We fly supplies to hill sites and masts that no vehicle reaches. We want a battery-electric heavy-lift multirotor drone that carries the load slung beneath it, in a series of 50 a year.

1. It lifts a 100 kg load.
2. With that load it hovers for 10 minutes and lands with a fifth of its charge left. The crew changes batteries by hand in the field.
3. If one motor fails at full load, it holds its height until it can be set down.
4. With its rotors turning, it stays within a circle 5 m across.
5. It folds by hand, without tools, and then stands on its own feet in a crate 1.6 m square and 1.8 m high inside.
6. Ready to fly without a load, it weighs no more than 140 kg. With its batteries out, four people carry it, at 25 kg each.
7. The load hangs on our standard 8 mm rope, which has a soft eye at its upper end. The pilot can let it go in flight. A power failure must not drop it. The crew can open the release by hand with the batteries disconnected.
8. The crew can stop all rotors from outside their reach, and so can anyone working at the body. No single broken wire may stop them in flight.
9. It works in rain and dew, and in air of up to 40 °C.
10. Our shop mills, turns, saws, drills, cuts and bends sheet, welds, prints plastics and assembles electronics. Suppliers cast, forge, extrude, mould plastics and rubber, harden, grind, wind springs and coat. We neither lay up nor cut carbon composites, but can buy finished parts made of them.

**Design reasoning**

**How many rotors, and where**

I budget 115 kg ready to fly, but size thrust and power for 227 kg all up, which leaves 12 kg for growth. That is 2,227 N, or 278 N per rotor with eight.

Motor failure decides the number. Six rotors would save about 13 kg, but after one failure they balance in yaw only on four, at 525 N each. Eight can share the load among seven, the busiest at 394 N. Four arms with stacked pairs could swing 2.07 m propellers inside the 5 m circle and hover about as well. But each arm would then carry two rotors' thrust, and each motor about 25 N m in hover. I choose eight single arms.

The propellers are bought folding carbon ones, 56 x 20 inch (1,422 mm). Side by side without overlap, they would need motors at 711 / sin 22.5° = 1,858 mm from the centre. The machine would then sweep 5.14 m, and its folded arms would reach the ground. So the motors stand at 1,500 mm, only 1,148 mm apart, and every second pod is inverted. That puts neighbouring discs 250 mm apart in height. The sweep is 2 x (1,500 + 711) = 4.42 m.

Ideal hover power over eight discs is 2,227 N x 8.5 m/s = 19 kW. At 65 % overall I expect 29 kW; the overlap makes that an estimate to test. Four packs of 66.6 V and 25 Ah hold 6.66 kWh, and four fifths of that lasts 11 minutes. Each pack gives about 109 A, against a peak of 375 A.

I allow 560 N per rotor at 2,500 rpm. Hover then needs about 1,760 rpm and 17 N m; the motor is rated at 22 N m and peaks at 45. With one motor out, the busiest needs 17 x 394 / 278 = 24 N m, over its rating until the aircraft can be set down. How long it stands that must be worked out from its heating; if not long enough, a larger motor is needed. Its controller, rated at 110 A, then draws about 92 A, but 113 A if the packs are down to 54 V, so it must grow or the landing come sooner. Direct drive needs no reducer. Each pod leans 3° about its arm, in the direction that adds to its rotor's drag torque: 278 N x sin 3° x 1.5 m gives another 22 N m of yaw.

**An arm that folds at its root**

Full thrust bends the tube by 560 N x 850 mm = 476 N m where the root plug ends. A 50.8 x 2 mm tube of 6061-T6 sees 132 MPa there. A 38.1 x 2 mm tube would see 245 MPa, about its yield strength.

The arms fold down. Folded sideways, 970 mm arms would lie across one another on hub sides of 390 mm. Folded up, they would stand over 2.2 m high on these legs. Hanging down, the pods need height, so the arm axis is 1,283 mm above the floor and leaves 211 mm under the pods' noses.

The hinge pin lies 15 mm below the arm's axis, so thrust presses the joint's faces together above it. With that pressure centred some 35 mm above the pin, the 10 mm pin carries about 15.5 kN in double shear. That is about 155 MPa at the weaker plane, where the pin is bored for its M6 screw. A union nut on an M58 x 1.5 thread locks the joint, and its 15° cone draws the arm home. An O-ring is meant to keep the nut from unscrewing; unless a vibration test proves it, the nut needs a positive lock. Root, fitting and nut are turned and milled from 7075-T6.

A free arm would fall hard, so two friction linings brake it: 2 x 0.35 x 8 kN x 7.5 mm is a little over 40 N m. The arm weighs in at 54 N m, so it sinks and rests at about 70°. A hand presses it to its stop.

Eight thin struts tie the arms together at radius 820 mm. Each has one ball-lock pin to pull and then lies along its arm.

**A hub that holds eight levers**

At full thrust each root passes 560 N x 1,051 mm = 589 N m into the hub. One 6 mm plate would reach about 250 MPa over a 390 mm side. Two 3.04 mm plates, 63.5 mm apart, turn the moment into a pair of 8.9 kN forces. Pegs take the shear in the bottom plate. The deck must drop over all eight roots, so its peg holes are loose, and four M8 screws per root hold by friction: 12.8 kN. Twelve pillars keep the compressed deck flat. Ribs, rim panels and battery bays are laser-cut and bent from 1.52 mm 5052-H32, which bends at a tight radius.

The packs drop in from above on rubber buffers, under bars with thumb screws.

**Pods**

A milled mount clamps the tube, carries the motor and houses the potted controller. A finned lid cools it. The 17 mm shaft runs in a 6203 that takes thrust both ways, since half the motors hang upside down, and a 6003 that floats under a wave spring. At 400 pods a year, tub and cowl are moulded in PA6-GF30; the draft this needs is built into their curved walls. Drains work either way up.

**Letting the load go**

A strop runs through the rope's eye. One end is spliced to a ring on four bridle legs, and its other eye hangs on a 10 mm pin. Bridle and pin each carry half the load, and each is rated for all of it. A self-locking actuator draws the pin with 600 N against an expected 400. A spring of 12 to 30 N shuts it, so a thumb opens it without power once the rope is slack. A hook held by an electromagnet would drop the load when power fails.

**Legs**

Two skids, 1,006 mm apart, carry four sawn-tube legs that splay 15.5° and bolt under four arm roots. Milled tees are pinned, then bonded. Each leg has a handle.

**Wiring and stopping**

Packs and arms meet at two copper rings in the hub. Each arm has a 150 A fuse and two 16 mm² wires, with slack in the hub for the fold. Two converters feed the avionics; a third feeds only the release. Four stop buttons on the rim and a radio relay each have two contacts. Both contacts must change before the packs switch off, so one broken wire in this circuit stops nothing, but it shows and bars arming. One button wouldn't serve everyone at the body: the hub is 940 mm across, and the discs begin 1,500 - 711 = 789 mm from its centre, so nobody could safely go round to it from the far side. So each of the four rim panels between the battery bays carries a button, and anyone inside the ring of discs has one less than 0.6 m away.

The five closed contacts lie in series with 220 ohms each: 1,100 ohms, or 880 if one is shorted. The five open ones are each bridged by 330 kilohms: 66 together, or 82.5 if one lead breaks. Resistors of 1 % keep these apart, so 990 to 1,210 ohms and 59 to 74 kilohms count as sound.

**Assembly and service**

The gear is built first, then the hub, which is closed and bolted on. Arms go on in opposite pairs, each with its pod; then come avionics, struts, propellers and packs. Arm plugs and fuses are reached through hand holes below. The controller comes out with its lid.

**Check against the brief**

1. 100 kg: met on paper; 8 x 560 N is twice the all-up weight. Nearly empty packs at 54 V turn a motor at 2,430 rpm at most, so full thrust is lost there.
2. Hover: 11 minutes estimated at 15 °C and sea level, to be tested. Air of 40 °C leaves 10.6, and height takes more, so I must ask the buyer how high the sites lie; the packs may have to grow. Packs change by hand.
3. Motor failure: the remaining thrust suffices by calculation, at 394 N of 560, but the busiest motor's heating is open; to be flown after that.
4. Circle: met, 4.42 m.
5. Crate: met, about 1.35 m square of 1.6, and 1.52 m high of 1.8 over the pack leads. Folding by hand is to be tested: the nuts want 10 N m, or 317 N at their 63 mm rim, and a wider grip if a hand can't give it; lifting an arm takes about 100 N.
6. Mass: 115 kg is the budget. My tally of the pieces is nearer 127 kg, which uses up the room for growth but is still within 140, and 23 kg per person without packs. To be weighed.
7. Release: rope, hand opening and power failure are met by the layout; release under load is to be tested.
8. Stopping: met by the circuit from outside the discs, at the body and against a broken wire; to be proved on each aircraft.
9. Rain and 40 °C: to be tested, above all the controllers' cooling; what heat their finned lids can shed is still to be calculated.
10. Making: met; the blades are the only carbon parts, and they are bought finished.

design.py (build123d, millimetres) builds the pieces and their assembly, and ends with product, the parts list, where each made piece names the folder of its shop programs. Its other words: bodies: what moves as one, the first standing still; joins: how the copies of a body hold; joints: a tree, each at 0 in the pose drawn; stops: copies that meet at the end of a range; springs: their two ends; cables: drawn only; order: each copy with the way it comes from, and how far; show: about six seconds of the product at work; carries: the load of its use; yearly: how many are made in a year; spec: the ratings, loads, sizes and flows of such a product; drives: what moves each axis; tools: tool points with their payload; balances: it walks, flies, swims or balances. Part 1 of 4:

FILE: design.py
"""Heavy-lift cargo octocopter: eight folding arms with staggered rotors, four packs, tall skids and a load release."""

import math

from build123d import *


PITCH = {3: 0.5, 4: 0.7, 5: 0.8, 6: 1, 8: 1.25, 10: 1.5}
CLEAR = {3: 3.4, 4: 4.5, 5: 5.5, 6: 6.6, 8: 8.5}
UP, DOWN = (Align.CENTER, Align.CENTER, Align.MIN), (Align.CENTER, Align.CENTER, Align.MAX)


def polar(r, angle):
    return r * math.cos(math.radians(angle)), r * math.sin(math.radians(angle))


def spun(spots, angles):
    """The spots, turned about the origin by each of the angles."""
    return [(x * c - y * s, x * s + y * c) for c, s in (polar(1, a) for a in angles) for x, y in spots]


def corners(x, y):
    return [(x, y), (-x, y), (-x, -y), (x, -y)]


# Layout
ARM_Z, MOTOR_R = 1283, 1500
ARM_ANGLES = [22.5 + 45 * k for k in range(8)]  # even arms carry upright pods, odd arms inverted ones
AXES, DIAGONALS = (0, 90, 180, 270), (45, 135, 225, 315)
CANT = 3  # each pod leans about its arm, for yaw
PROP_ANGLES = (66, 60, 146, 150, 106, 147, 123, 41)
FRONT = (3, 4)  # the arms with red fittings

# Hub; heights count from the plane of the arms
APOTHEM, CORNER_R, GAP = 470, 490, 63.5
BOTTOM_T, TOP_T, SHEET_T, BEND_R = 3.04, 3.04, 1.52, 1.6
FLOOR, ROOF = -GAP / 2, GAP / 2
UNDER, DECK = FLOOR - BOTTOM_T, ROOF + TOP_T
RIVET_HOLE, CLINCH_HOLE = 4.2, {3: 4.2, 4: 5.4, 5: 6.4}
RIM_R, RIM_L, RIM_FLANGE = 468.5, 300, 20
RIM_SPOTS = [(457, -115), (457, 115)]
BUTTON_D, BUTTON_HOLE, BUTTON_Z = 16, 16.3, -8
RIB_FROM, RIB_TO, RIB_WEB, RIB_FLANGE = 95, 445, -12, 22
RIB_TOP_R, RIB_RIVET_R, RIB_WINDOW_R, RIB_WINDOW_D = (152, 260, 370), (205, 305), (150, 210, 270, 330, 390), 34
SPREADER_BOLT_R, STAY_R, STAY_BOLT = 110, 420, 16
RIB_BOTTOM_R = (SPREADER_BOLT_R, STAY_R - STAY_BOLT, STAY_R + STAY_BOLT)
PILLAR_D, PILLAR_THREAD = 12, 10  # thrust puts the top plate in compression, and the pillars keep it flat
INNER_PILLARS, OUTER_PILLARS = spun([(SPREADER_BOLT_R, -19)], AXES), spun([(250, -70), (250, 70)], DIAGONALS)
HAND_HOLE_R, HAND_HOLE_D = 205, 90
GROMMET_R, GROMMET_HOLE, RELEASE_LEAD = 112, 25, (62, 325)

# Battery bays and packs
BAY_L, BAY_W, BAY_DEPTH, BAY_FLANGE = 184, 145, 181, 21
BAY_R = RIM_R - BAY_L / 2
BAY_RIVETS = corners(60, 84)
PACK_R, PACK_L, PACK_W, PACK_PLAY, PACK_HOOD = 366.5, 157, 138, 0.6, 18
PACK_FOOT, PACK_TAPER = 22, 15  # the pack's tapered foot finds both plates' windows
PACK_GRIP, PACK_GRIP_X, PACK_BAIL = (50, 104, 38), -5, (12, 10)  # a hand's pocket, and the bar across it over the pack's middle
PAD_T, PAD_SQUEEZE, PAD_L = 6, 2, 120
BUFFER_H, BUFFER_SQUEEZE, BUFFER_HOLE, BUFFER_SPOTS = 5, 1, 7, [(x, 54) for x in (-50, 0, 50)]  # the pack stands on buffers whose stems show under the bay
BAY_FLOOR = UNDER - BAY_DEPTH + SHEET_T
PACK_Z = BAY_FLOOR + BUFFER_H - BUFFER_SQUEEZE
PACK_H = DECK - PAD_T + PAD_SQUEEZE - PACK_Z
BAR_R, BAR_L, BAR_W, BAR_T, BAR_SCREW = 325, 192, 24, 4.76, 84
SOCKET_R, SOCKET_L, SOCKET_W, SOCKET_SCREW, SOCKET_TOP = 235, 26, 42, 14, DECK + 4  # the sockets stand on the bottom plate, and the deck drops over them
POLE_Y, POLE_D, WELL_D, WELL_DEPTH, POLE_BACK, DATA_X, DATA_D, PLUG_H = 9, 7, 11.5, 22, 6, 6.5, 6, 36  # every contact lies deep in a well that no finger enters
LEAD_R, LEAD_LOOPS = 400, [(132, -35), (192, 0), (138, 10), (146, -40)]  # each pack's leads: height over the deck, lean

# Bus rings, converters, radio and avionics
BUS_OUT, BUS_IN, BUS_T, BUS_SCREW_R, POST_H, POST_STUD, POST_THREAD = 130, 80, 6.35, 52.5, 16, 12, 6.5
BUS_Z = (FLOOR + POST_H, FLOOR + 2 * POST_H + BUS_T)  # minus, plus
LUG_ANGLES, LUG_T, LUG_L, ARM_LUG_D, PACK_LUG_D = ARM_ANGLES + list(DIAGONALS), 2, 34, 10, 12
BOX_X, BOX_Y, BOX_L, BOX_W, BOX_H, BOX_SCREW, BOX_THREAD = 325, 50, 64, 42, 20, 24, 7
RELEASE_SIDE = 90
CONVERTER_SIDES = (0, 180, RELEASE_SIDE)  # two converters feed the avionics, and a third the release alone
FUSE_X, FUSE_Y, FUSE_BLOCK, FUSE_SCREW = 150, 20, (36, 12, 18), 10
FEED_R, FEED_BLOCK, FEED_SCREW, FEED_Z = 141, (30, 40, 42), 13, -6  # each arm's fused socket faces a hand hole
AERIAL_SPOTS, AERIAL_STUD = [(415, -62), (-415, 62)], 8
BOARD_APOTHEM, BOARD_T, BOARD_WINDOW, BOARD_SCREW_R, STANDOFF_L = 82, 1.6, (84, 60), 79, 8
BOARD_SCREWS = spun([(BOARD_SCREW_R, 0)], range(0, 360, 45))
BOARD_Z, SERVICE_Y, PILOT_PLUG_Y, PILOT_POWER_X = ROOF + STANDOFF_L, -16, 46, 16.5
PILOT, DAMPER_T = (72, 48, 17), 4
COVER_APOTHEM, COVER_TOP, COVER_H, COVER_WALL, COVER_EAR_T = 133, 124, 28, 2, 3
GNSS_R, GNSS_D, GNSS_H, GNSS_SCREW, GNSS_LEAD = 420, 66, 22, 39, -22
RELAY_BOARD, RELAY_BOARD_AT, RELAY_BOARD_SCREWS = (64, 76), (408, -60), corners(27.5, 33.5)  # the release's board stands on the bottom plate, beside a rib
RELAY_PLUGS = {"converter": 19.5, "actuator": 3.5, "sensor": -10.5, "flight controller": -22}  # along its inner edge
GNSS_PORT = (30, 10, 3)  # the antenna's sunk service port faces outward

# Load release
SPREADER_T, EYE_SPOTS, EYE_H = 6.35, corners(100, 50), 18
RELEASE_Z = UNDER - SPREADER_T
RELEASE_W, RELEASE_H, RELEASE_FROM, RELEASE_SLOT, RELEASE_LIP = 52, 36, -27, 14, 5  # the fork's lips are rounded for the strop
RELEASE_SCREWS, ACTUATOR_SCREW, RELEASE_WEB = corners(15, 20), 21, 6
RELEASE_THREAD, ACTUATOR_THREAD = 13, 10
BOLT_DROP, BOLT_TIP, BOLT_L, BOLT_STROKE, ACTUATOR_D, ACTUATOR_L = 23, -17, 64, 25, 32, 130
BUSH_D, BUSH_BORE, BUSH_L, PIN_D, LEAD_IN = 12, 10.02, 15, 9.98, 0.5  # ISO 3547 bushes 10 x 12 in H7 seats, on f7 pins, here and in the folds
# The pin's tail is a barrel that slides on the actuator's rod. The rod draws it by a cross pin in a slot, and only a spring pushes it shut: so a thumb opens it without power, and it shuts with 30 N at most
BARREL_D, BARREL_BORE, BARREL_FLOOR, ROD_D, ROD_IN, ROD_EYE, LINK_PIN, LINK_PLAY = 18, 12.5, 14, 12, 16, 7, 5, 0.4
LATCH_SPRING = dict(wire=1.1, outer=11.6, active_coils=15, free_length=64, fitted_length=48)  # 12 N shut, 30 N open
SPRING_AT = BOLT_L + BARREL_FLOOR  # these count from the pin's tip
ROD_AT = SPRING_AT + LATCH_SPRING["fitted_length"]
BARREL_END, LINK_AT, KNOB_AT, KNOB_FLAT, KNOB_SEAT = ROD_AT + ROD_IN, ROD_AT + ROD_EYE, BOLT_L + BARREL_FLOOR / 2, 7.5, 12
LINK_SLOT = (LINK_AT - BOLT_STROKE / 2, BOLT_STROKE + LINK_PIN, LINK_PIN + LINK_PLAY)  # middle, length, width
CRADLE_FROM, CRADLE_TO, CRADLE_W, CRADLE_R, BARREL_WAY = 40, BOLT_TIP + BARREL_END + BOLT_STROKE + 1, 40, 6, 19  # the window in which the barrel runs
RELEASE_TO, HEAD_RELIEF = CRADLE_TO + 14, (16, 4)  # a groove clears the spreader's screws
RELEASE_BUSHES = (-RELEASE_SLOT / 2 - BUSH_L, RELEASE_SLOT / 2, CRADLE_FROM - BUSH_L)
SENSOR_Y, SENSOR_D, SENSOR_L, SENSOR_GAP = BOLT_TIP + BOLT_L + 3.5, 8, 30, 0.8  # M8 x 1; it sees the barrel only while the pin is within 3 of home
KNOT_Z, TAIL_Z, TIE_Z, KNOT_RING = 960, 800, 1130, (36, 6)

# Arm root and fold; x counts from the hub's corner
ROOT_L, ROOT_W, ROOT_BORE, ROOT_FLOOR, ROOT_BOLT_X, ROOT_BOLT, ROOT_THREAD = 75, 62, 44.5, 6, -41, 23, 15
ROOT_BOLTS = [(ROOT_BOLT_X + x, y) for x, y in corners(ROOT_BOLT, ROOT_BOLT)]
ROOT_PEGS, PEG_HOLE, PEG_PLAY, PEG_H = [(ROOT_BOLT_X + x, 0) for x in (-20, 20)], 14, 0.1, 2.9  # two pegs in the bottom plate locate the root and take its shear
DECK_PEG_HOLE, DECK_BOLT, DECK_BOLT_HOLE = 14.5, 8, 9
KNUCKLE_D, LOCK_THREAD, LOCK_PITCH, THREAD_FROM, THREAD_TO, RELIEF_D = 56, 58, 1.5, 4, 17, 55.6  # the thread is greased
FACE_X, PIVOT_BACK, PIVOT_Z, PIVOT_HOLE = 45, 4, -15, 10
CHEEK_R, CHEEK_BLEND, TONGUE_R, TONGUE_W, HINGE_BUSH_L, HEEL = 12, 4, 10, 13, 12, 11
# The fold's brake: the pin's head draws a keyed plate, the tongue and its two linings against the far cheek with 8 kN, which a spring washer keeps.
# That gives 41 N m against the arm's 54, and 64 J over the swing against a fall of 56: an arm that is let go comes to rest at about 70 degrees, short of its stop
LINING, BRAKE_T, BRAKE_HEEL, BRAKE_PLAY, BRAKE_SPRING = (2 * TONGUE_R, 10.2, 1), 2.28, HEEL - 0.1, 0.22, (14, 6.4, 1.7)
SLOT_FAR = TONGUE_W / 2 + LINING[2]
BRAKE_Y = -SLOT_FAR - BRAKE_T
SLOT_NEAR = BRAKE_Y - BRAKE_PLAY
WAY_D, WAY_Z, WAY_EDGE = 25, 9.5, 1  # the cables' way through the knuckle, and its broken edges
PIVOT_X, PIVOT_L, PIVOT_THREAD, PIVOT_HEAD, PIVOT_HEAD_L = FACE_X - PIVOT_BACK, 30.5, 11, 13, 7  # the pin's head slides in the near cheek, so that neither cheek is bent
PIVOT_MOUTH, PIVOT_SEAT = (16, 19), (15, 15)  # spot faces for the pin and for its screw: distance from the middle, diameter
SLOT_X = PIVOT_X - HEEL  # the folded arm's flat heel stops here
SLEEVE_X = 2  # the sleeve is a union nut: it screws onto the root, and its cone draws the fitting home before its mouth meets anything
ROOT_NOSE = [(0, RELIEF_D), (THREAD_FROM, RELIEF_D), (THREAD_FROM, LOCK_THREAD), (THREAD_TO - 1, LOCK_THREAD), (THREAD_TO, KNUCKLE_D), (PIVOT_X + CHEEK_R, KNUCKLE_D)]
ARM_D, ARM_WALL = 50.8, 2
FITTING_L, PLUG_L, PLUG_D, PLUG_BORE, PLUG_FLOOR = 35, 80, 46.5, 36, 16  # x counts from the joint's face
CONE_X, CONE_ANGLE, FITTING_NECK = 16, 15, 51.8
RING_X, RING_W, RING_ROOT, RING_CORD = 28, 2.65, 48.5, 2  # the sleeve's last five turns squeeze this O-ring by 12 %, and its friction keeps them


def on_cone(d, start=0):
    """Place and diameter on the cone that fitting and sleeve share."""
    return start + CONE_X + (KNUCKLE_D - d) / 2 / math.tan(math.radians(CONE_ANGLE)), d


FITTING_OUT = [(0, KNUCKLE_D), on_cone(KNUCKLE_D), on_cone(FITTING_NECK), (FITTING_L - 0.4, FITTING_NECK), (FITTING_L, FITTING_NECK - 0.8), (FITTING_L, PLUG_D), (FITTING_L + PLUG_L - 1, PLUG_D), (FITTING_L + PLUG_L, PLUG_D - 2)]
NOTCH_X, NOTCH_Z, WAY_DEPTH = 9.5, 3.2, 18
SLEEVE_D, SLEEVE_LIP, SLEEVE_BORE, SLEEVE_NECK, SLEEVE_TRAVEL = 63, 6, 56.2, 52, 55
SLEEVE_THREAD, SLEEVE_RELIEF, SLEEVE_L = 16, (4, 58.3), FACE_X + FITTING_L + SLEEVE_LIP - SLEEVE_X
SLEEVE_OUT = [(0, SLEEVE_D - 1.6), (0.8, SLEEVE_D), (SLEEVE_L - 4, SLEEVE_D), (SLEEVE_L, SLEEVE_D - 5)]
SLEEVE_IN = [(0, LOCK_THREAD), (SLEEVE_THREAD, LOCK_THREAD), (SLEEVE_THREAD, SLEEVE_RELIEF[1]), (SLEEVE_THREAD + SLEEVE_RELIEF[0], SLEEVE_RELIEF[1]), (SLEEVE_THREAD + SLEEVE_RELIEF[0], SLEEVE_BORE),
             on_cone(SLEEVE_BORE, FACE_X - SLEEVE_X), on_cone(SLEEVE_NECK, FACE_X - SLEEVE_X), (SLEEVE_L, SLEEVE_NECK)]
FLUTES, FLUTE_D, FLUTE_DEPTH, FLUTE_L = 10, 16, 1.5, 42  # for the hand, or a hook spanner
FLUTE_R = SLEEVE_D / 2 - FLUTE_DEPTH + FLUTE_D / 2
STRAP_R, STRAP_W, STRAP_T, RED_STRAP = 1325, 25, 3, 4  # in flight a strap is wound round each arm; on a folded arm it ties both blades and the strut to the tube
PLUG_SCREW_X = SLEEVE_LIP + SLEEVE_TRAVEL + 4.75  # from the tube's end; this screw's head stops the open sleeve
PLUG_SCREWS = [(PLUG_SCREW_X, -1), (PLUG_SCREW_X + 6, 1)]  # place and side: staggered, so that the tube fits one way up only and the pod's cant can't be reversed
TUBE_R = CORNER_R + FACE_X + FITTING_L

# Strut ring
COLLAR_R, COLLAR_W, COLLAR_D, COLLAR_EAR, COLLAR_EAR_W, COLLAR_SCREWS = 820, 36, 60, 43, 20, [(-9, -36.5), (9, -36.5)]
COLLAR_NOTCH = (5, 12)  # between its two ears: width, depth
SLIT, CLAMP_PLAY, BOND_GAP, FORK_LEAD_IN = 3.4, 0.2, 0.3, 1
LUG_Y, LUG_R, LUG_THICK, PIN_HOLE = 46, 9, 6, 6.1
STRUT_D, STRUT_WALL = 22.225, 1.5
STRUT_SPAN = 2 * (COLLAR_R * math.sin(math.radians(22.5)) - LUG_Y * math.cos(math.radians(22.5)))
STRUT_FORK = dict(d=22.2, tip=12, flats=16, slot=LUG_THICK + 0.3, throat=13, shoulder=20, plug=18.9, length=30, bore=13, hole=PIN_HOLE)
STRUT_L = STRUT_SPAN - 2 * STRUT_FORK["shoulder"]

# Pod; the origin lies where the arm's axis meets the motor's, z toward the propeller
MOUNT_D, MOUNT_POCKET_D, MOUNT_BOTTOM, MOUNT_CEILING, MOUNT_TOP = 124, 118, -24, 35, 42
NECK_END, NECK_STEP, NECK_D, NECK_TOP, NECK_EAR_W, TUBE_SEAT, NECK_WAY = -128, -66, 61.5, 39.5, 32, -70, 42
NECK_SCREWS, NECK_SCREW_Z, SLIT_END, KEY_SCREW_X, COWL_SCREW_X = (-121, -107), 33, -95, -100, -76
COWL_THREAD, SINK_THREAD, MOTOR_THREAD = 9, 12, 16
BOSS_R, BOSS_D, BOSS_BLEND = 55, 10, 6.5
SINK_SCREWS, LID_SCREWS = spun([(BOSS_R, 0)], DIAGONALS), spun([(BOSS_R, 0)], AXES[1::2])  # four hold tub and lid, two the lid alone
MOTOR_SCREWS, SPIGOT_D, SPIGOT_H, NUT_HOLE = spun([(35, 0)], DIAGONALS), 46, 2, 33
GUARD_D, GUARD_END, GUARD_FLOOR, GUARD_EDGE = NUT_HOLE + 4, 14.5, 16.5, 1.2  # a cup in one with the mount shuts the shaft's end and its nut off from the leads
PHASE_SPOTS, PHASE_HOLE, LAMP_WAY, LAMP_WAY_D = spun([(53.5, 0)], (-16, 0, 16)), 10.5, (24, 26), 6  # the leads' plugs pass these holes, which are then sealed with silicone
ARM_L = MOTOR_R + TUBE_SEAT - TUBE_R
SINK_T, FINS, FIN_H, FIN_W, FIN_GAP, FIN_FIELD = 4, 12, 14, 2, 4.8, 46
FIN_PITCH = FIN_W + FIN_GAP
ESC_FROM, ESC_R, ESC_W, ESC_H, ESC_SCREW = -40, 57, 60, 28, 42
PHASE_BLOCK, PHASE_BLOCK_X, PHASE_PLUG = (16, 44, 13), -30, (9.5, 10)  # the controller's three phase sockets; a plug's diameter and depth
POD_TAIL, POD_WALL, POD_WINDOW, SEAM_Z, TAIL_DRAFT = -134, 2.4, 94, 26, 2
COWL_TOP, KEY_WAY, LIMITER_D, LIMITER_HEAD = MOUNT_TOP - 0.3, 6, 6, 0.8
DRAIN_D, SINK_DRAIN, HOOD_DRAIN = 3, [(-50, 0)], (-104, 0)
BOX_DRAIN_D, BOX_DRAIN_Z, BOX_DRAIN_ANGLE, BOX_DRAIN_DEPTH = 6, MOUNT_CEILING - 2.5, 112.5, 6  # drains the controller's box of an inverted pod, on the side that the cant puts lowest
# Rows of the pod's shell: height, reach of the nose, half width at the motor, half width at the neck
TUB_ROWS = [(-34, 79, 67, 23), (-24, 82, 70.5, 30), (-8, 84.5, 73.3, 34.2), (9, 85.4, 74.4, 35.4), (SEAM_Z, 86, 75, 36)]
COWL_ROWS = [TUB_ROWS[-1], (34, 82, 73.5, 34), (COWL_TOP, 73, 71, 30)]
HOOD_ROWS = [(NECK_TOP, -81, 28), (54, -83, 26), (63, -86, 23), (67, -90, 19)]  # height, front, half width
FOOT_Z, FOOT_DRAFT, FEET = -43, 15, [(63, 16, 56), (-116, 20, 28)]  # place, length, width
BUMPER_W, BUMPER_H, BUMPER_DRAFT = 56, 1.8, 3  # a broad rib runs from the front foot up the nose
LAMP_Z, LAMP_SCREW, LAMP_BOARD, LENS, LENS_WALL = 54, 14, (36, 14, 1.0), (41.5, 19, 6), 1.8
LAMP_PILOT, LAMP_HOLE, LAMP_DEPTH = 1.75, 9, 10

# Motor
SHAFT_D, LOW_BEARING, TOP_BEARING = 17, (40, 12, 24.4), (35, 10, 22.8)  # 6203 and 6003: outside, width, inner ring
LOW_BEARING_Z, TOP_BEARING_Z = MOUNT_TOP - SPIGOT_H, 76
WAVE_SPRING = (34.5, 29, 1.5)  # outside, inside, fitted height
STATOR_Z, STATOR_H, STATOR_D, STATOR_BORE, SLOTS, POLES, AIR_GAP, YOKE_D = 56, 28, 128, 92, 36, 42, 0.6, 139
CARRIER_FLANGE, CARRIER_TOP, WINDOW_IN, WINDOW_OUT, SPOKE_W, WINDOW_R = 45, 90, 25, 42, 14, 6
PORT_H, PORT_ROOT = 8, 82  # a groove under the stator opens each window at its foot: 1400 mm2 in all, for air and rain to leave under the bell's rim
BEARING_TOP = TOP_BEARING_Z + TOP_BEARING[1]
TOP_SHOULDER = BEARING_TOP + WAVE_SPRING[2]
LOW_SEAT, TOP_SEAT, GLUE_GAP = LOW_BEARING[0] - 0.01, TOP_BEARING[0] + 0.01, 0.1  # M6 and H6: the lower bearing locates the shaft, the upper one floats under a wave spring
CARRIER_FOOT = LOW_BEARING_Z + 0.3  # the mount bears on the lower bearing's outer ring, not on the spigot
CARRIER_OUT = [(CARRIER_FOOT, SPIGOT_D - 1), (CARRIER_FOOT + 0.5, SPIGOT_D), (MOUNT_TOP, SPIGOT_D), (MOUNT_TOP, 140), (CARRIER_FLANGE, 140), (CARRIER_FLANGE, 96), (STATOR_Z, 96), (STATOR_Z, STATOR_BORE - GLUE_GAP),
               (STATOR_Z + STATOR_H - 1, STATOR_BORE - GLUE_GAP), (STATOR_Z + STATOR_H, STATOR_BORE - 2), (STATOR_Z + STATOR_H, 46), (CARRIER_TOP, 42)]
LOW_SHOULDER = LOW_BEARING_Z + LOW_BEARING[1]
CARRIER_IN = [(CARRIER_FOOT, LOW_BEARING[0] + 1), (CARRIER_FOOT + 0.5, LOW_SEAT), (LOW_SHOULDER, LOW_SEAT), (LOW_SHOULDER, TOP_BEARING[0] + 1), (LOW_SHOULDER + 0.5, TOP_SEAT), (TOP_SHOULDER, TOP_SEAT), (TOP_SHOULDER, 29), (CARRIER_TOP, 29)]
BELL_D, BELL_RIM, BELL_CEILING, BELL_TOP, PROP_SEAT, PROP_PILOT, YOKE_H = 142.6, 48, 95, 100, 108.5, 16, 30
YOKE_Z = STATOR_Z - 1
BELL_OUT = [(BELL_RIM, BELL_D), (BELL_TOP - 3, BELL_D), (BELL_TOP, BELL_D - 6), (BELL_TOP, 60), (PROP_SEAT - 0.5, 60), (PROP_SEAT, 59)]
BELL_IN = [(BELL_RIM, YOKE_D + 1), (BELL_RIM + 0.5, YOKE_D + GLUE_GAP), (YOKE_Z + YOKE_H, YOKE_D + GLUE_GAP), (YOKE_Z + YOKE_H, 136), (BELL_CEILING, 136), (BELL_CEILING, PROP_PILOT + 1), (BELL_CEILING + 0.5, PROP_PILOT), (PROP_SEAT, PROP_PILOT)]
VENTS, VENT_IN, VENT_OUT, VENT_SPOKE = 6, 35, 63, 12
SPACER_D, SPACER_L = 22, TOP_BEARING_Z - LOW_SHOULDER
SPACER_OUT, SPACER_IN = [(0, SPACER_D - 0.8), (0.4, SPACER_D), (SPACER_L, SPACER_D)], [(0, SHAFT_D + 0.1), (SPACER_L, SHAFT_D + 0.1)]

# Propeller, 56 x 20 inch
PROP_R, PROP_PITCH, BLADE_X, TANG_R, TANG_T, WASHER_D, WASHER_T = 711, 508, 45, 24, 14, 34, 1
GRIP_T, GRIP_R, GRIP_END_R, GRIP_BLOCK, CLAMP_T, BLADE_HOLE = 8.5, 30, 18, 40, 6.35, 10.1
SHOULDER_L, SHOULDER_THREAD, NUT_WASHER_T = 30, 13, 2  # ISO 7379: the shoulder ends inside the clamp plate, so that the nut sets the blade's friction, and a spring washer keeps it
PROP_SCREWS, PILOT_DEPTH, STUD_HOLE = corners(11, 19), 8, 10.5
GRIP_H = GRIP_T + TANG_T + 2 * WASHER_T
BLADE_Z, PROP_TOP = PROP_SEAT + GRIP_T + WASHER_T + TANG_T / 2, PROP_SEAT + GRIP_H + CLAMP_T
# Rows of a blade: distance from its bolt, chord, share of it ahead of the bolt, thickness, share of the full twist
BLADE_ROWS = [(30, 42, 0.5, 12, 0), (60, 64, 0.41, 13, 0.18), (100, 96, 0.34, 13, 0.44), (160, 116, 0.3, 12, 0.72), (250, 112, 0.3, 10, 0.95), (350, 98, 0.3, 8, 1),
              (450, 82, 0.29, 6.5, 1), (550, 65, 0.26, 5, 1), (620, 50, 0.2, 3.6, 1), (PROP_R - BLADE_X, 22, -0.2, 2, 1)]
SHAFT_FOOT, SHAFT_TIP, STUD_THREAD = 18, 153, PROP_TOP - 4
JOURNAL_D, BELL_SEAT_D, PILOT_D = SHAFT_D + 0.005, PROP_PILOT + 0.04, PROP_PILOT - 0.05  # ground; the journal is k5
SHAFT_OUT = [(SHAFT_FOOT, 14), (SHAFT_FOOT + 1, 16), (LOW_BEARING_Z + 2, 16), (LOW_BEARING_Z + 3, JOURNAL_D), (BEARING_TOP, JOURNAL_D), (BEARING_TOP, SPACER_D), (BELL_CEILING, SPACER_D), (BELL_CEILING, BELL_SEAT_D),
             (PROP_SEAT - 1, BELL_SEAT_D), (PROP_SEAT - 0.5, PILOT_D), (PROP_SEAT + 5.5, PILOT_D), (PROP_SEAT + 6, PROP_PILOT - 1), (PROP_SEAT + 6, 10), (SHAFT_TIP - 1, 10), (SHAFT_TIP, 8)]
SHAFT_RELIEFS = [(LOW_BEARING_Z - 1, 3, 13.8), (BEARING_TOP - 1.5, 1.5, SHAFT_D - 0.4), (BELL_CEILING, 1.5, PROP_PILOT - 0.4)]  # place, width, root: for the thread and the wheel

# Landing gear; the legs hang from the roots of the four arms nearest the x axis
SKID_D, SKID_WALL, SKID_L, SKID_Z, CAP_D, CAP_BORE, CAP_L, CAP_END = 44.45, 2, 1110, 26, 52, 43.2, 120, 5
LEG_D, LEG_WALL, SPLAY, RAIL_D, CROSS_D, LIGHT_WALL, STAY_WALL = 38.1, 2, 15.5, 31.75, 25.4, 1.5, 3
LEG_X, LEG_TOP_Y = polar(CORNER_R + ROOT_BOLT_X, ARM_ANGLES[0])
LEG_FLANGE_D, LEG_FLANGE_T, LEG_LUG_T, LEG_LUG_R, LEG_DROP = 80, 6, 14, 16, 28
LEG_FORK = dict(d=38.1, tip=20.5, flats=29, slot=LEG_LUG_T + 0.3, throat=18, shoulder=26, plug=33.8, length=45, bore=26, hole=8.1)
LEG_SPAN = (ARM_Z + UNDER - LEG_DROP - SKID_Z) / math.cos(math.radians(SPLAY))
SKID_Y = LEG_TOP_Y + LEG_SPAN * math.sin(math.radians(SPLAY))
RAIL_AT, HANDLE_AT, UPPER_CROSS_X, LOWER_CROSS_X = 861, 350, 208, 218
RAIL_Y, RAIL_Z = SKID_Y - RAIL_AT * math.sin(math.radians(SPLAY)), SKID_Z + RAIL_AT * math.cos(math.radians(SPLAY))
STAY_FLANGE, STAY_DROP = (24, 46, 5), 19
STAY_WAY = Vector(0, RAIL_Y - STAY_R, ARM_Z + UNDER - STAY_DROP - RAIL_Z)
TEE_RING, TEE_FLOOR, TEE_WALL, TEE_FLAT, TEE_BOLT_HOLE = 3.5, 4, 4, 2.5, 5.2
TEE_PIN, TEE_PIN_L, GLUE_HOLE = 4, 8, 2.5  # a spring pin through the socket's floor places and clocks each tee; epoxy is then injected from the other side
FOOT_TEE, RAIL_TEE, CROSS_TEE = (SKID_D, LEG_D, 42), (LEG_D, RAIL_D, 34), (RAIL_D, CROSS_D, 26)  # run, branch, depth of the socket


def tee_seat(tee):
    return tee[0] / 2 + TEE_FLOOR


def tee_bolt(tee):
    """From the end of the branch tube to its bolt."""
    return tee[2] - 11


LEG_L = LEG_SPAN - LEG_FORK["shoulder"] - tee_seat(FOOT_TEE)
RAIL_L, UPPER_CROSS_L = 2 * (LEG_X - tee_seat(RAIL_TEE)), 2 * (RAIL_Y - tee_seat(CROSS_TEE))
STAY_L = STAY_WAY.length - STRUT_FORK["shoulder"] - tee_seat(CROSS_TEE)
CROSS_HOLE, CROSS_PAST, CROSS_NOSE, CROSS_THREAD = 25.797, 13, 12, 16
CROSS_NOSE_L = math.sqrt((SKID_D / 2 - SKID_WALL) ** 2 - (CROSS_NOSE / 2) ** 2) - CROSS_PAST
LOWER_CROSS_L = 2 * (SKID_Y + CROSS_PAST)
CROSS_PLUG_OUT = [(-20, 21.1), (-19.5, 22.1), (0, 22.1), (0, 25), (2, 25), (2, CROSS_NOSE), (CROSS_NOSE_L, CROSS_NOSE)]
HANDLE_D, HANDLE_HOLE, HANDLE_SPAN, HANDLE_OUT, HANDLE_R, HANDLE_SEAT, HANDLE_TURNS = 11.112, 11.3, 146, 57, 18, 21.5, {-1: 180, 1: 60}
BAND_D, BAND_T, BAND_BOSS, BAND_BOSS_W, BAND_EAR, BAND_EAR_W, BAND_SCREW = 46, 16, 27, 17, 36, 16, -31
BLEND = 4.2  # inside corners of milled outlines


def half_section(outside, inside=None, axis=Axis.Z):
    """A turned piece's section, from lists of (place along the axis, diameter)."""
    rim = list(outside) + list(inside or [(outside[0][0], 0), (outside[-1][0], 0)])[::-1]
    with BuildSketch(Plane.XZ if axis == Axis.Z else Plane.XY) as section:
        with BuildLine():
            Polyline(*[(d / 2, s) if axis == Axis.Z else (s, d / 2) for s, d in rim], close=True)
        make_face()
    return section.sketch


def holes(face, spots, d, depth):
    """Holes that go down from a plane."""
    with Locations(face), Locations(*spots):
        Cylinder(d / 2, depth, align=DOWN, mode=Mode.SUBTRACT)


def tapped(face, spots, d, depth):
    """Blind threads, drilled three pitches deeper."""
    holes(face, spots, d, depth)
    holes(face, spots, d - PITCH[d], depth + 3 * PITCH[d])


def lead_in(face, spots, d, size=LEAD_IN):
    """Chamfers the mouths of holes."""
    with Locations(face), Locations(*spots):
        Cone(d / 2, d / 2 + size, size, align=DOWN, mode=Mode.SUBTRACT)


def level(z, way=1):
    return Plane((0, 0, z), x_dir=(1, 0, 0), z_dir=(0, 0, way))


def bent_strip(plane, middle):
    """The section of bent sheet along its middle line."""
    with BuildSketch(plane) as section:
        with BuildLine():
            FilletPolyline(*middle, radius=BEND_R + SHEET_T / 2)
        trace(line_width=SHEET_T)
    return section.sketch


def on_circle(vertices, r, centre=(0, 0)):
    return [v for v in vertices if abs(math.hypot(v.X - centre[0], v.Y - centre[1]) - r) < 0.01]


def spoked_windows(face, inner, outer, count, spoke, first):
    """Round-cornered windows between spokes."""
    with BuildSketch(face) as windows:
        Circle(outer)
        Circle(inner, mode=Mode.SUBTRACT)
        with PolarLocations(outer / 2, count, first):
            Rectangle(outer + 10, spoke, mode=Mode.SUBTRACT)
        fillet(windows.vertices(), WINDOW_R)
    return windows.sketch


# Hub

def hub_outline():
    with BuildSketch() as outline:
        RegularPolygon(APOTHEM, 8, major_radius=False, rotation=ARM_ANGLES[0])
        RegularPolygon(CORNER_R, 8, major_radius=False, mode=Mode.INTERSECT)
        fillet(outline.vertices(), 10)
        with PolarLocations(PACK_R, 4, DIAGONALS[0]):
            RectangleRounded(PACK_L + 2 * PACK_PLAY, PACK_W + 2 * PACK_PLAY, 8, mode=Mode.SUBTRACT)
    return outline.sketch


ROOT_SPOTS, PEG_SPOTS = (spun([(CORNER_R + x, y) for x, y in spots], ARM_ANGLES) for spots in (ROOT_BOLTS, ROOT_PEGS))
RIM_FIXINGS = spun(RIM_SPOTS, range(0, 360, 45))
RIVET_SPOTS = RIM_FIXINGS + spun([(r, 0) for r in RIB_RIVET_R], AXES) + spun([(BAY_R + x, y) for x, y in BAY_RIVETS], DIAGONALS)
POST_SPOTS, SPREADER_SPOTS = spun([(BUS_SCREW_R, 0)], AXES), spun([(SPREADER_BOLT_R, 0)], AXES)
BOX_SCREWS = spun([spot for s in (-1, 1) for spot in ((BOX_X + s * BOX_SCREW, BOX_Y), (FUSE_X + s * FUSE_SCREW, FUSE_Y))], CONVERTER_SIDES) + [(BOX_X + s * BOX_SCREW, -BOX_Y) for s in (-1, 1)]
RELAY_STANDOFFS = spun([(RELAY_BOARD_AT[0] + x, RELAY_BOARD_AT[1] + y) for x, y in RELAY_BOARD_SCREWS], [RELEASE_SIDE])
PILLAR_SPOTS, HAND_HOLES = INNER_PILLARS + OUTER_PILLARS, spun([(HAND_HOLE_R, 0)], ARM_ANGLES)
SOCKET_SCREWS = spun([(SOCKET_R, -SOCKET_SCREW), (SOCKET_R, SOCKET_SCREW)], DIAGONALS) + spun([(FEED_R, -FEED_SCREW), (FEED_R, FEED_SCREW)], ARM_ANGLES)
GNSS_SCREWS = spun([(GNSS_R, -GNSS_SCREW), (GNSS_R, GNSS_SCREW)], (90, 270))
BAR_SCREWS = spun([(BAR_R, -BAR_SCREW), (BAR_R, BAR_SCREW)], DIAGONALS)


def make_bottom_plate():
    with BuildPart() as plate:
        extrude(hub_outline(), BOTTOM_T)
        for spots, d in ((ROOT_SPOTS, CLEAR[6]), (PEG_SPOTS, PEG_HOLE), (RIVET_SPOTS, RIVET_HOLE), (spun([(r, 0) for r in RIB_BOTTOM_R], AXES) + POST_SPOTS + PILLAR_SPOTS, CLEAR[5]), (EYE_SPOTS, CLEAR[8]),
                         (RELEASE_SCREWS + AERIAL_SPOTS, CLEAR[6]), (HAND_HOLES, HAND_HOLE_D), (BOX_SCREWS + SOCKET_SCREWS, CLEAR[4]), ([RELEASE_LEAD], GROMMET_HOLE), (RELAY_STANDOFFS, CLINCH_HOLE[3])):
            holes(level(BOTTOM_T), spots, d, BOTTOM_T)
    return plate.part


def make_top_plate():
    with BuildPart() as plate:
        extrude(hub_outline(), TOP_T)
        with BuildSketch():
            with PolarLocations(SOCKET_R, 4, DIAGONALS[0]):
                RectangleRounded(SOCKET_L + 1, SOCKET_W + 1, 3)
        extrude(amount=TOP_T, mode=Mode.SUBTRACT)
        for spots, d in ((ROOT_SPOTS, DECK_BOLT_HOLE), (PEG_SPOTS, DECK_PEG_HOLE), (RIM_FIXINGS + spun([(r, 0) for r in RIB_TOP_R], AXES), CLEAR[4]), (spun([(GROMMET_R, 0)], ARM_ANGLES), GROMMET_HOLE), (BOARD_SCREWS, CLINCH_HOLE[3]),
                         (BAR_SCREWS, CLINCH_HOLE[5]), (spun([(GNSS_R, GNSS_LEAD)], (90, 270)), 14), (GNSS_SCREWS, CLINCH_HOLE[4]), (PILLAR_SPOTS, CLEAR[5])):
            holes(level(TOP_T), spots, d, TOP_T)
    return plate.part


PILLAR_OUT = [(0, PILLAR_D - 0.8), (0.4, PILLAR_D), (GAP - 0.4, PILLAR_D), (GAP, PILLAR_D - 0.8)]


def make_pillar():
    with BuildPart() as pillar:
        revolve(half_section(PILLAR_OUT), Axis.Z)
        for end in (level(GAP), level(0, -1)):
            tapped(end, [(0, 0)], 5, PILLAR_THREAD)
    return pillar.part


def channel(plane, web, flange, length):
    """A bent channel as high as the hub's gap: the web's outer face lies at web, the flanges reach to web + flange."""
    x, z = web + math.copysign(SHEET_T / 2, flange), ROOF - SHEET_T / 2
    extrude(bent_strip(plane, [(web + flange, z), (x, z), (x, -z), (web + flange, -z)]), length / 2, both=True)


def make_rim_panel(button=False):
    spots = [(x - RIM_R, y) for x, y in RIM_SPOTS]
    with BuildPart() as panel:
        channel(Plane.XZ, 0, -RIM_FLANGE, RIM_L)
        holes(level(ROOF), spots, CLINCH_HOLE[4], SHEET_T)
        holes(level(FLOOR + SHEET_T), spots, RIVET_HOLE, SHEET_T)
        if button:
            holes(Plane.YZ, [(0, BUTTON_Z)], BUTTON_HOLE, SHEET_T)
    return panel.part


def make_switch_panel():
    return make_rim_panel(button=True)


def make_rib():
    """Carries the load from the spreader out to the rim; x counts from the hub's centre."""
    with BuildPart() as rib:
        channel(Plane.YZ.offset((RIB_FROM + RIB_TO) / 2), RIB_WEB, RIB_FLANGE, RIB_TO - RIB_FROM)
        holes(level(ROOF), [(r, 0) for r in RIB_TOP_R], CLINCH_HOLE[4], SHEET_T)
        holes(level(FLOOR + SHEET_T), [(r, 0) for r in RIB_BOTTOM_R], CLINCH_HOLE[5], SHEET_T)
        holes(level(FLOOR + SHEET_T), [(r, 0) for r in RIB_RIVET_R], RIVET_HOLE, SHEET_T)
        holes(Plane.XZ.offset(-RIB_WEB), [(r, 0) for r in RIB_WINDOW_R], RIB_WINDOW_D, SHEET_T)
    return rib.part


def make_bay_half():
    """A side with its flange, half the floor and one end; two are welded into a battery bay, whose open corners drain."""
    x, y, top, floor, corner = (BAY_L - SHEET_T) / 2, (BAY_W - SHEET_T) / 2, -SHEET_T / 2, SHEET_T / 2 - BAY_DEPTH, BEND_R + SHEET_T
    with BuildPart() as half:
        extrude(bent_strip(Plane.YZ.offset(SHEET_T - BAY_L / 2), [(0, floor), (y, floor), (y, top), (BAY_W / 2 + BAY_FLANGE, top)]), BAY_L - SHEET_T - corner, dir=(1, 0, 0))
        extrude(bent_strip(level(-corner), [(0, y), (x, y), (x, -BAY_W / 2)]), BAY_DEPTH - 2 * corner, dir=(0, 0, -1))
        holes(level(0), BAY_RIVETS[:2], RIVET_HOLE, SHEET_T)
        holes(level(SHEET_T - BAY_DEPTH), BUFFER_SPOTS, BUFFER_HOLE, SHEET_T)
    return half.part


def make_pack_bar():
    with BuildPart() as bar:
        with BuildSketch():
            SlotOverall(BAR_L, BAR_W, rotation=90)
        extrude(amount=BAR_T)
        holes(level(BAR_T), [(0, -BAR_SCREW), (0, BAR_SCREW)], CLEAR[5], BAR_T)
    return bar.part


def make_pack_pad():
    with BuildPart() as pad:
        with BuildSketch():
            RectangleRounded(BAR_W - 2, PAD_L, 3)
        extrude(amount=PAD_T)
    return pad.part


def make_bus_ring():
    with BuildPart() as ring:
        with BuildSketch():
            Circle(BUS_OUT / 2)
            Circle(BUS_IN / 2, mode=Mode.SUBTRACT)
        extrude(amount=BUS_T)
        holes(level(BUS_T), POST_SPOTS, CLEAR[5], BUS_T)
        holes(level(BUS_T), spun([(BUS_SCREW_R, 0)], LUG_ANGLES), 5, BUS_T)
    return ring.part


def make_hub_board():
    with BuildPart() as board:
        with BuildSketch():
            RegularPolygon(BOARD_APOTHEM, 8, major_radius=False)
            RectangleRounded(*BOARD_WINDOW, 4, mode=Mode.SUBTRACT)
        extrude(amount=BOARD_T)
        holes(level(BOARD_T), BOARD_SCREWS, 3.2, BOARD_T)
    return board.part


def make_release_board():
    with BuildPart() as board:
        Box(*RELAY_BOARD, BOARD_T, align=UP)
        holes(level(BOARD_T), RELAY_BOARD_SCREWS, 3.2, BOARD_T)
    return board.part


def make_avionics_cover():
    ears = spun([(RIB_TOP_R[0], 0)], AXES)
    with BuildPart() as cover:
        with BuildSketch():
            with PolarLocations(RIB_TOP_R[0] - 10, 4):
                SlotCenterToCenter(20, 18)
        extrude(amount=COVER_EAR_T)
        for wall, mode in ((0, Mode.ADD), (COVER_WALL, Mode.SUBTRACT)):
            for z, apothem in ((0, COVER_APOTHEM), (COVER_H - 6, COVER_APOTHEM - 3), (COVER_H - wall, COVER_TOP)):
                with BuildSketch(level(z)) as section:
                    RegularPolygon(apothem - wall, 8, major_radius=False)
                    fillet(section.vertices(), 50 - wall)
            loft(ruled=True, mode=mode)
        holes(level(COVER_EAR_T), ears, CLEAR[4], COVER_EAR_T)
    return cover.part


# Load release

def make_load_spreader():
    with BuildPart() as plate:
        with BuildSketch() as outline:
            Polygon(*[(x * sx, y * sy) for sx, sy in corners(1, 1) for x, y in [(124, 60), (52, 72), (30, 124)][::sx * sy]], align=None)
            fillet(outline.vertices(), 12)
            with Locations((-80, 0), (80, 0)):
                SlotOverall(76, 30, rotation=90, mode=Mode.SUBTRACT)
            with Locations((0, -82), (0, 82)):
                Circle(16, mode=Mode.SUBTRACT)
        extrude(amount=SPREADER_T)
        for spots, d in ((SPREADER_SPOTS + INNER_PILLARS, CLEAR[5]), (EYE_SPOTS, CLEAR[8]), (RELEASE_SCREWS, CLEAR[6]), (POST_SPOTS, 11)):
            holes(level(SPREADER_T), spots, d, SPREADER_T)
    return plate.part


RELEASE_END = Plane((0, RELEASE_TO, -BOLT_DROP), x_dir=(1, 0, 0), z_dir=(0, 1, 0))
ACTUATOR_SCREWS = [(-ACTUATOR_SCREW, 0), (ACTUATOR_SCREW, 0)]


def make_release_body():
    """A fork whose pin carries the strop's eye and slides in three lined bushes, and behind it a cradle for the pin's barrel, open to the hand from below."""
    length, front = RELEASE_TO - RELEASE_FROM, Plane((0, RELEASE_FROM, -BOLT_DROP), z_dir=(0, -1, 0))
    with BuildPart() as body:
        with BuildSketch():
            with Locations((0, RELEASE_FROM + length / 2)):
                RectangleRounded(RELEASE_W, length, 2)
            with Locations((0, (CRADLE_FROM + CRADLE_TO) / 2)):
                RectangleRounded(CRADLE_W, CRADLE_TO - CRADLE_FROM, CRADLE_R, mode=Mode.SUBTRACT)
        extrude(amount=-RELEASE_H)
        with Locations((0, 0, -RELEASE_WEB)):
            Box(RELEASE_W, RELEASE_SLOT, RELEASE_H, align=DOWN, mode=Mode.SUBTRACT)
        fillet([e for e in body.edges().filter_by(Axis.X).group_by(Axis.Z)[0] if abs(e.center().Y) < RELEASE_SLOT], RELEASE_LIP)
        with Locations((0, SPREADER_BOLT_R)):
            Box(RELEASE_W, *HEAD_RELIEF, align=DOWN, mode=Mode.SUBTRACT)
        holes(front, [(0, 0)], BUSH_D, CRADLE_FROM - RELEASE_FROM)
        lead_in(front, [(0, 0)], BUSH_D)
        holes(RELEASE_END, [(0, 0)], BARREL_WAY, RELEASE_TO - CRADLE_TO)
        lead_in(RELEASE_END, [(0, 0)], BARREL_WAY)
        holes(Plane.YZ.offset(RELEASE_W / 2), [(SENSOR_Y, -BOLT_DROP)], SENSOR_D, RELEASE_W / 2)
        tapped(RELEASE_END, ACTUATOR_SCREWS, 4, ACTUATOR_THREAD)
        tapped(level(0), RELEASE_SCREWS, 6, RELEASE_THREAD)
    return body.part


RELEASE_PIN_OUT = [(0, PIN_D - 3), (2, PIN_D), (BOLT_L, PIN_D), (BOLT_L, BARREL_D - 0.8), (BOLT_L + 0.4, BARREL_D), (BARREL_END - 0.4, BARREL_D), (BARREL_END, BARREL_D - 0.8)]
RELEASE_PIN_RELIEF = (BOLT_L - 1.5, 1.5, PIN_D - 0.4)  # place, width, root: for the wheel


def relieve(place, width, root, outside):
    """A turned groove."""
    revolve(half_section([(place, outside), (place + width, outside)], [(place, root), (place + width, root)]), Axis.Z, mode=Mode.SUBTRACT)


def make_release_pin():
    """Along z from its tip; the knob stands toward +y."""
    flat = Plane((0, KNOB_FLAT, KNOB_AT), x_dir=(1, 0, 0), z_dir=(0, 1, 0))
    with BuildPart() as pin:
        revolve(half_section(RELEASE_PIN_OUT), Axis.Z)
        relieve(*RELEASE_PIN_RELIEF, BARREL_D)
        holes(level(BARREL_END), [(0, 0)], BARREL_BORE, BARREL_END - SPRING_AT)
        lead_in(level(BARREL_END), [(0, 0)], BARREL_BORE)
        with BuildSketch(Plane.XZ):
            with Locations((0, LINK_SLOT[0])):
                SlotOverall(*LINK_SLOT[1:], rotation=90)
        extrude(amount=BARREL_D, both=True, mode=Mode.SUBTRACT)
        with Locations(flat):
            Box(BARREL_D, KNOB_SEAT, BARREL_D, align=UP, mode=Mode.SUBTRACT)
        holes(flat, [(0, 0)], 5, BARREL_D)
    return pin.part


def make_release_spring():
    with BuildPart() as spring:
        Cylinder(LATCH_SPRING["outer"] / 2, LATCH_SPRING["fitted_length"], align=UP)
        Cylinder(LATCH_SPRING["outer"] / 2 - LATCH_SPRING["wire"], LATCH_SPRING["fitted_length"], align=UP, mode=Mode.SUBTRACT)
    return spring.part


# Arms

PIVOT = [(PIVOT_X, PIVOT_Z)]

def make_arm_root():
    nose = Plane.YZ.offset(PIVOT_X + CHEEK_R)
    with BuildPart() as root:
        revolve(half_section(ROOT_NOSE, axis=Axis.X), Axis.X)
        with BuildSketch(Plane.XZ) as side:
            with Locations((FACE_X / 2, PIVOT_Z / 2 + 20)):
                Rectangle(FACE_X, 40 - PIVOT_Z)
            with Locations((PIVOT_X / 2, 0)):
                Rectangle(PIVOT_X, 80)
            with Locations((PIVOT_X, PIVOT_Z)):
                Circle(CHEEK_R)
            fillet([v for v in on_circle(side.vertices(), CHEEK_R, (PIVOT_X, PIVOT_Z)) if abs(v.X - FACE_X) < 0.01], CHEEK_BLEND)
        extrude(amount=KNUCKLE_D, both=True, mode=Mode.INTERSECT)
        with Locations((-ROOT_L / 2, 0, 0)):
            Box(ROOT_L, ROOT_W, GAP)
        with Locations(*ROOT_PEGS):
            Cylinder((PEG_HOLE - PEG_PLAY) / 2, GAP + 2 * PEG_H)
        heights = root.edges().group_by(Axis.Z)
        chamfer(heights[0] + heights[-1], LEAD_IN)
        holes(Plane.YZ.offset(-ROOT_FLOOR), [(0, 0)], ROOT_BORE, ROOT_L)
        holes(nose, [(0, WAY_Z)], WAY_D, ROOT_L)
        lead_in(Plane.YZ.offset(FACE_X), [(0, WAY_Z)], WAY_D, WAY_EDGE)
        with BuildSketch(Plane.YZ.offset(SLOT_X)):
            with Locations(((SLOT_NEAR + SLOT_FAR) / 2, WAY_Z - KNUCKLE_D / 2)):
                Rectangle(SLOT_FAR - SLOT_NEAR, KNUCKLE_D)
        extrude(amount=FACE_X, mode=Mode.SUBTRACT)
        holes(Plane.XZ.offset(KNUCKLE_D / 2), PIVOT, PIVOT_MOUTH[1], KNUCKLE_D / 2 - PIVOT_MOUTH[0])
        holes(Plane.XZ.offset(PIVOT_MOUTH[0]), PIVOT, PIVOT_HEAD, PIVOT_MOUTH[0])
        lead_in(Plane.XZ.offset(PIVOT_MOUTH[0]), PIVOT, PIVOT_HEAD)
        holes(Plane.XZ, PIVOT, PIVOT_HOLE, KNUCKLE_D / 2)
        holes(Plane.XZ.offset(-PIVOT_SEAT[0]), PIVOT, PIVOT_SEAT[1], KNUCKLE_D / 2)
        tapped(level(ROOF), ROOT_BOLTS, DECK_BOLT, ROOT_THREAD)
        tapped(level(FLOOR, -1), ROOT_BOLTS, 6, ROOT_THREAD)
    return root.part


def make_arm_fitting():
    """The moving half of the fold; x counts from the joint's face."""
    with BuildPart() as fitting:
        revolve(half_section(FITTING_OUT, axis=Axis.X), Axis.X)
        revolve(half_section([(RING_X, KNUCKLE_D), (RING_X + RING_W, KNUCKLE_D)], [(RING_X, RING_ROOT), (RING_X + RING_W, RING_ROOT)], Axis.X), Axis.X, mode=Mode.SUBTRACT)
        with BuildSketch(Plane.XZ):
            with Locations((NOTCH_X, NOTCH_Z)):
                Rectangle(KNUCKLE_D, KNUCKLE_D, align=Align.MAX)
        extrude(amount=KNUCKLE_D, both=True, mode=Mode.SUBTRACT)
        with BuildSketch(Plane.YZ):
            with Locations((0, PIVOT_Z + TONGUE_R)):
                Rectangle(TONGUE_W, TONGUE_R + HEEL, align=(Align.CENTER, Align.MAX))
        extrude(amount=NOTCH_X + 1)
        with BuildSketch(Plane.XZ):
            with Locations((0, PIVOT_Z)):
                SlotCenterToCenter(2 * PIVOT_BACK, 2 * TONGUE_R)
        extrude(amount=TONGUE_W / 2, both=True)
        holes(Plane.YZ.offset(FITTING_L + PLUG_L), [(0, 0)], PLUG_BORE, FITTING_L + PLUG_L - PLUG_FLOOR)
        holes(Plane.YZ.offset(WAY_DEPTH), [(0, WAY_Z)], WAY_D, WAY_DEPTH)
        holes(Plane.XZ.offset(TONGUE_W), [(-PIVOT_BACK, PIVOT_Z)], BUSH_D, 2 * TONGUE_W)
        lead_in(Plane((-PIVOT_BACK, TONGUE_W / 2, PIVOT_Z), z_dir=(0, 1, 0)), [(0, 0)], BUSH_D)
        lead_in(Plane((0, 0, WAY_Z), z_dir=(-1, 0, 0)), [(0, 0)], WAY_D, WAY_EDGE)
        for x, side in PLUG_SCREWS:
            holes(Plane((FITTING_L + x, side * PLUG_D / 2, 0), z_dir=(0, side, 0)), [(0, 0)], 5, PLUG_D / 2)
    return fitting.part


def make_lock_sleeve():
    with BuildPart() as sleeve:
        revolve(half_section(SLEEVE_OUT, SLEEVE_IN, Axis.X), Axis.X)
        holes(Plane.YZ.offset(SLEEVE_L), spun([(FLUTE_R, 0)], range(0, 360, 360 // FLUTES)), FLUTE_D, FLUTE_L)
    return sleeve.part


PIN_HEAD_D = PIVOT_HEAD - PIVOT_HOLE + PIN_D
HINGE_PIN_OUT = [(0, PIN_HEAD_D - 1), (0.5, PIN_HEAD_D), (PIVOT_HEAD_L, PIN_HEAD_D), (PIVOT_HEAD_L, PIN_D), (PIVOT_L - 1, PIN_D), (PIVOT_L, PIN_D - 1.2)]
HINGE_PIN_RELIEF = (PIVOT_HEAD_L, 1.3, PIN_D - 0.4)


def make_hinge_pin():
    with BuildPart() as pin:
        revolve(half_section(HINGE_PIN_OUT), Axis.Z)
        relieve(*HINGE_PIN_RELIEF, PIVOT_HEAD)
        tapped(level(PIVOT_L), [(0, 0)], 6, PIVOT_THREAD)
    return pin.part


def make_brake_plate():
    """Its straight heel lies on the floor of the root's slot, and keeps it from turning."""
    with BuildPart() as plate:
        with BuildSketch() as outline:
            Circle(TONGUE_R)
            Rectangle(BRAKE_HEEL, 2 * TONGUE_R, align=(Align.MAX, Align.CENTER))
            fillet(outline.vertices().group_by(Axis.X)[0], 1)
        extrude(amount=BRAKE_T)
        holes(level(BRAKE_T), [(0, 0)], LINING[1], BRAKE_T)
    return plate.part


def tube(d, wall, length, bores=()):
    """A tube from x = 0, with cross holes: place, angle from +y, diameter, and whether both walls are drilled."""
    with BuildPart() as part:
        with BuildSketch(Plane.YZ):
            Circle(d / 2)
            Circle(d / 2 - wall, mode=Mode.SUBTRACT)
        extrude(amount=length)
        for x, angle, hole, through in bores:
            holes(Plane((x, *polar(d, angle)), z_dir=(0, *polar(1, angle))), [(0, 0)], hole, 2 * d if through else d)
    return part.part


KEY_AT = ARM_L + KEY_SCREW_X - TUBE_SEAT  # one hole sets an upright pod's cant, the other an inverted pod's
ARM_TUBE = (ARM_D, ARM_WALL, ARM_L, [(x, 90 - 90 * side, 5.2, False) for x, side in PLUG_SCREWS] + [(KEY_AT, -CANT, 5.2, False), (KEY_AT, 180 + CANT, 5.2, False)])
RING_STRUT = (STRUT_D, STRUT_WALL, STRUT_L, [])
SKID = (SKID_D, SKID_WALL, SKID_L, [(SKID_L / 2 + s * LOWER_CROSS_X, angle, d, False) for s in (-1, 1) for angle, d in ((0, CROSS_HOLE), (180, CLEAR[6]))]
        + [(SKID_L / 2 + s * LEG_X, 90 - SPLAY, TEE_PIN, False) for s in (-1, 1)])
LEG = (LEG_D, LEG_WALL, LEG_L, [(tee_bolt(FOOT_TEE), 90, TEE_BOLT_HOLE, True), (RAIL_AT - tee_seat(FOOT_TEE), 90, TEE_PIN, False)])
RAIL = (RAIL_D, LIGHT_WALL, RAIL_L, [(x, 90, TEE_BOLT_HOLE, True) for x in (tee_bolt(RAIL_TEE), RAIL_L - tee_bolt(RAIL_TEE))]
        + [(RAIL_L / 2 + x, SPLAY + rise, TEE_PIN, False) for x, rise in ((-UPPER_CROSS_X, 0), (0, math.degrees(math.atan2(STAY_WAY.Z, STAY_WAY.Y))), (UPPER_CROSS_X, 0))])
UPPER_CROSS = (CROSS_D, LIGHT_WALL, UPPER_CROSS_L, [(x, 0, TEE_BOLT_HOLE, True) for x in (tee_bolt(CROSS_TEE), UPPER_CROSS_L - tee_bolt(CROSS_TEE))])
LOWER_CROSS = (CROSS_D, LIGHT_WALL, LOWER_CROSS_L, [])
STAY = (CROSS_D, STAY_WALL, STAY_L, [(tee_bolt(CROSS_TEE), 90, TEE_BOLT_HOLE, True)])


def make_arm_tube():
    return tube(*ARM_TUBE)


def make_ring_strut():
    return tube(*RING_STRUT)


def make_strut_collar():
    with BuildPart() as collar:
        with BuildSketch(Plane.YZ) as ring:
            Circle(COLLAR_D / 2)
            with Locations((0, -COLLAR_EAR / 2)):
                RectangleRounded(COLLAR_EAR_W, COLLAR_EAR, 2)
            fillet([v for v in on_circle(ring.vertices(), COLLAR_D / 2) if v.Y < -1], BLEND)
        extrude(amount=COLLAR_W / 2, both=True)
        with BuildSketch(Plane.YZ) as lugs:
            Circle(COLLAR_D / 2)
            Rectangle(2 * LUG_Y, LUG_THICK)
            fillet([v for v in on_circle(lugs.vertices(), COLLAR_D / 2) if abs(v.Y) > 1], BLEND)
        extrude(amount=LUG_R, both=True)
        with BuildSketch():
            SlotCenterToCenter(2 * LUG_Y, 2 * LUG_R, rotation=90)
        extrude(amount=LUG_THICK / 2, both=True)
        holes(Plane.YZ.offset(COLLAR_W / 2), [(0, 0)], ARM_D + CLAMP_PLAY, COLLAR_W)
        holes(level(LUG_THICK), [(0, -LUG_Y), (0, LUG_Y)], PIN_HOLE, 2 * LUG_THICK)
        Box(COLLAR_W, SLIT, COLLAR_EAR, align=DOWN, mode=Mode.SUBTRACT)
        with Locations((0, 0, -COLLAR_EAR)):
            Box(COLLAR_NOTCH[0], COLLAR_EAR_W, COLLAR_NOTCH[1], align=UP, mode=Mode.SUBTRACT)
        holes(Plane.XZ.offset(COLLAR_EAR_W / 2), COLLAR_SCREWS, CLEAR[5], COLLAR_EAR_W / 2)
        holes(Plane.XZ, COLLAR_SCREWS, 5, COLLAR_EAR_W / 2)
    return collar.part


def fork_outside(d, tip, shoulder, plug, length, **_):
    return [(-tip, d), (shoulder, d), (shoulder, plug), (shoulder + length - 0.8, plug), (shoulder + length, plug - 1.6)]


def fork(size):
    """A tube's forked end, bonded in on a jig that clocks it by its hole: its pin lies along z at the origin, the tube toward +x."""
    d, tip, throat = size["d"], size["tip"], size["throat"]
    with BuildPart() as end:
        revolve(half_section(fork_outside(**{**size, "tip": tip + 1}), axis=Axis.X), Axis.X)
        with BuildSketch():
            Circle(tip)
            Rectangle(100, 2 * tip, align=(Align.MIN, Align.CENTER))
        extrude(amount=d, both=True, mode=Mode.INTERSECT)
        with BuildSketch(Plane.YZ.offset(throat)):
            Rectangle(2 * d, 2 * d)
            Rectangle(2 * d, size["flats"], mode=Mode.SUBTRACT)
            Rectangle(2 * d, size["slot"])
        extrude(amount=-2 * d, mode=Mode.SUBTRACT)
        mouth = size["slot"] / 2 + FORK_LEAD_IN
        with BuildSketch(Plane.XZ):
            Polygon((-tip - 1, mouth + 1), (-tip - 1, -mouth - 1), (mouth - tip, 0), align=None)
        extrude(amount=d, both=True, mode=Mode.SUBTRACT)
        holes(Plane.YZ.offset(size["shoulder"] + size["length"]), [(0, 0)], size["bore"], size["length"])
        holes(level(d), [(0, 0)], size["hole"], 2 * d)
    return end.part


def make_strut_fork():
    return fork(STRUT_FORK)
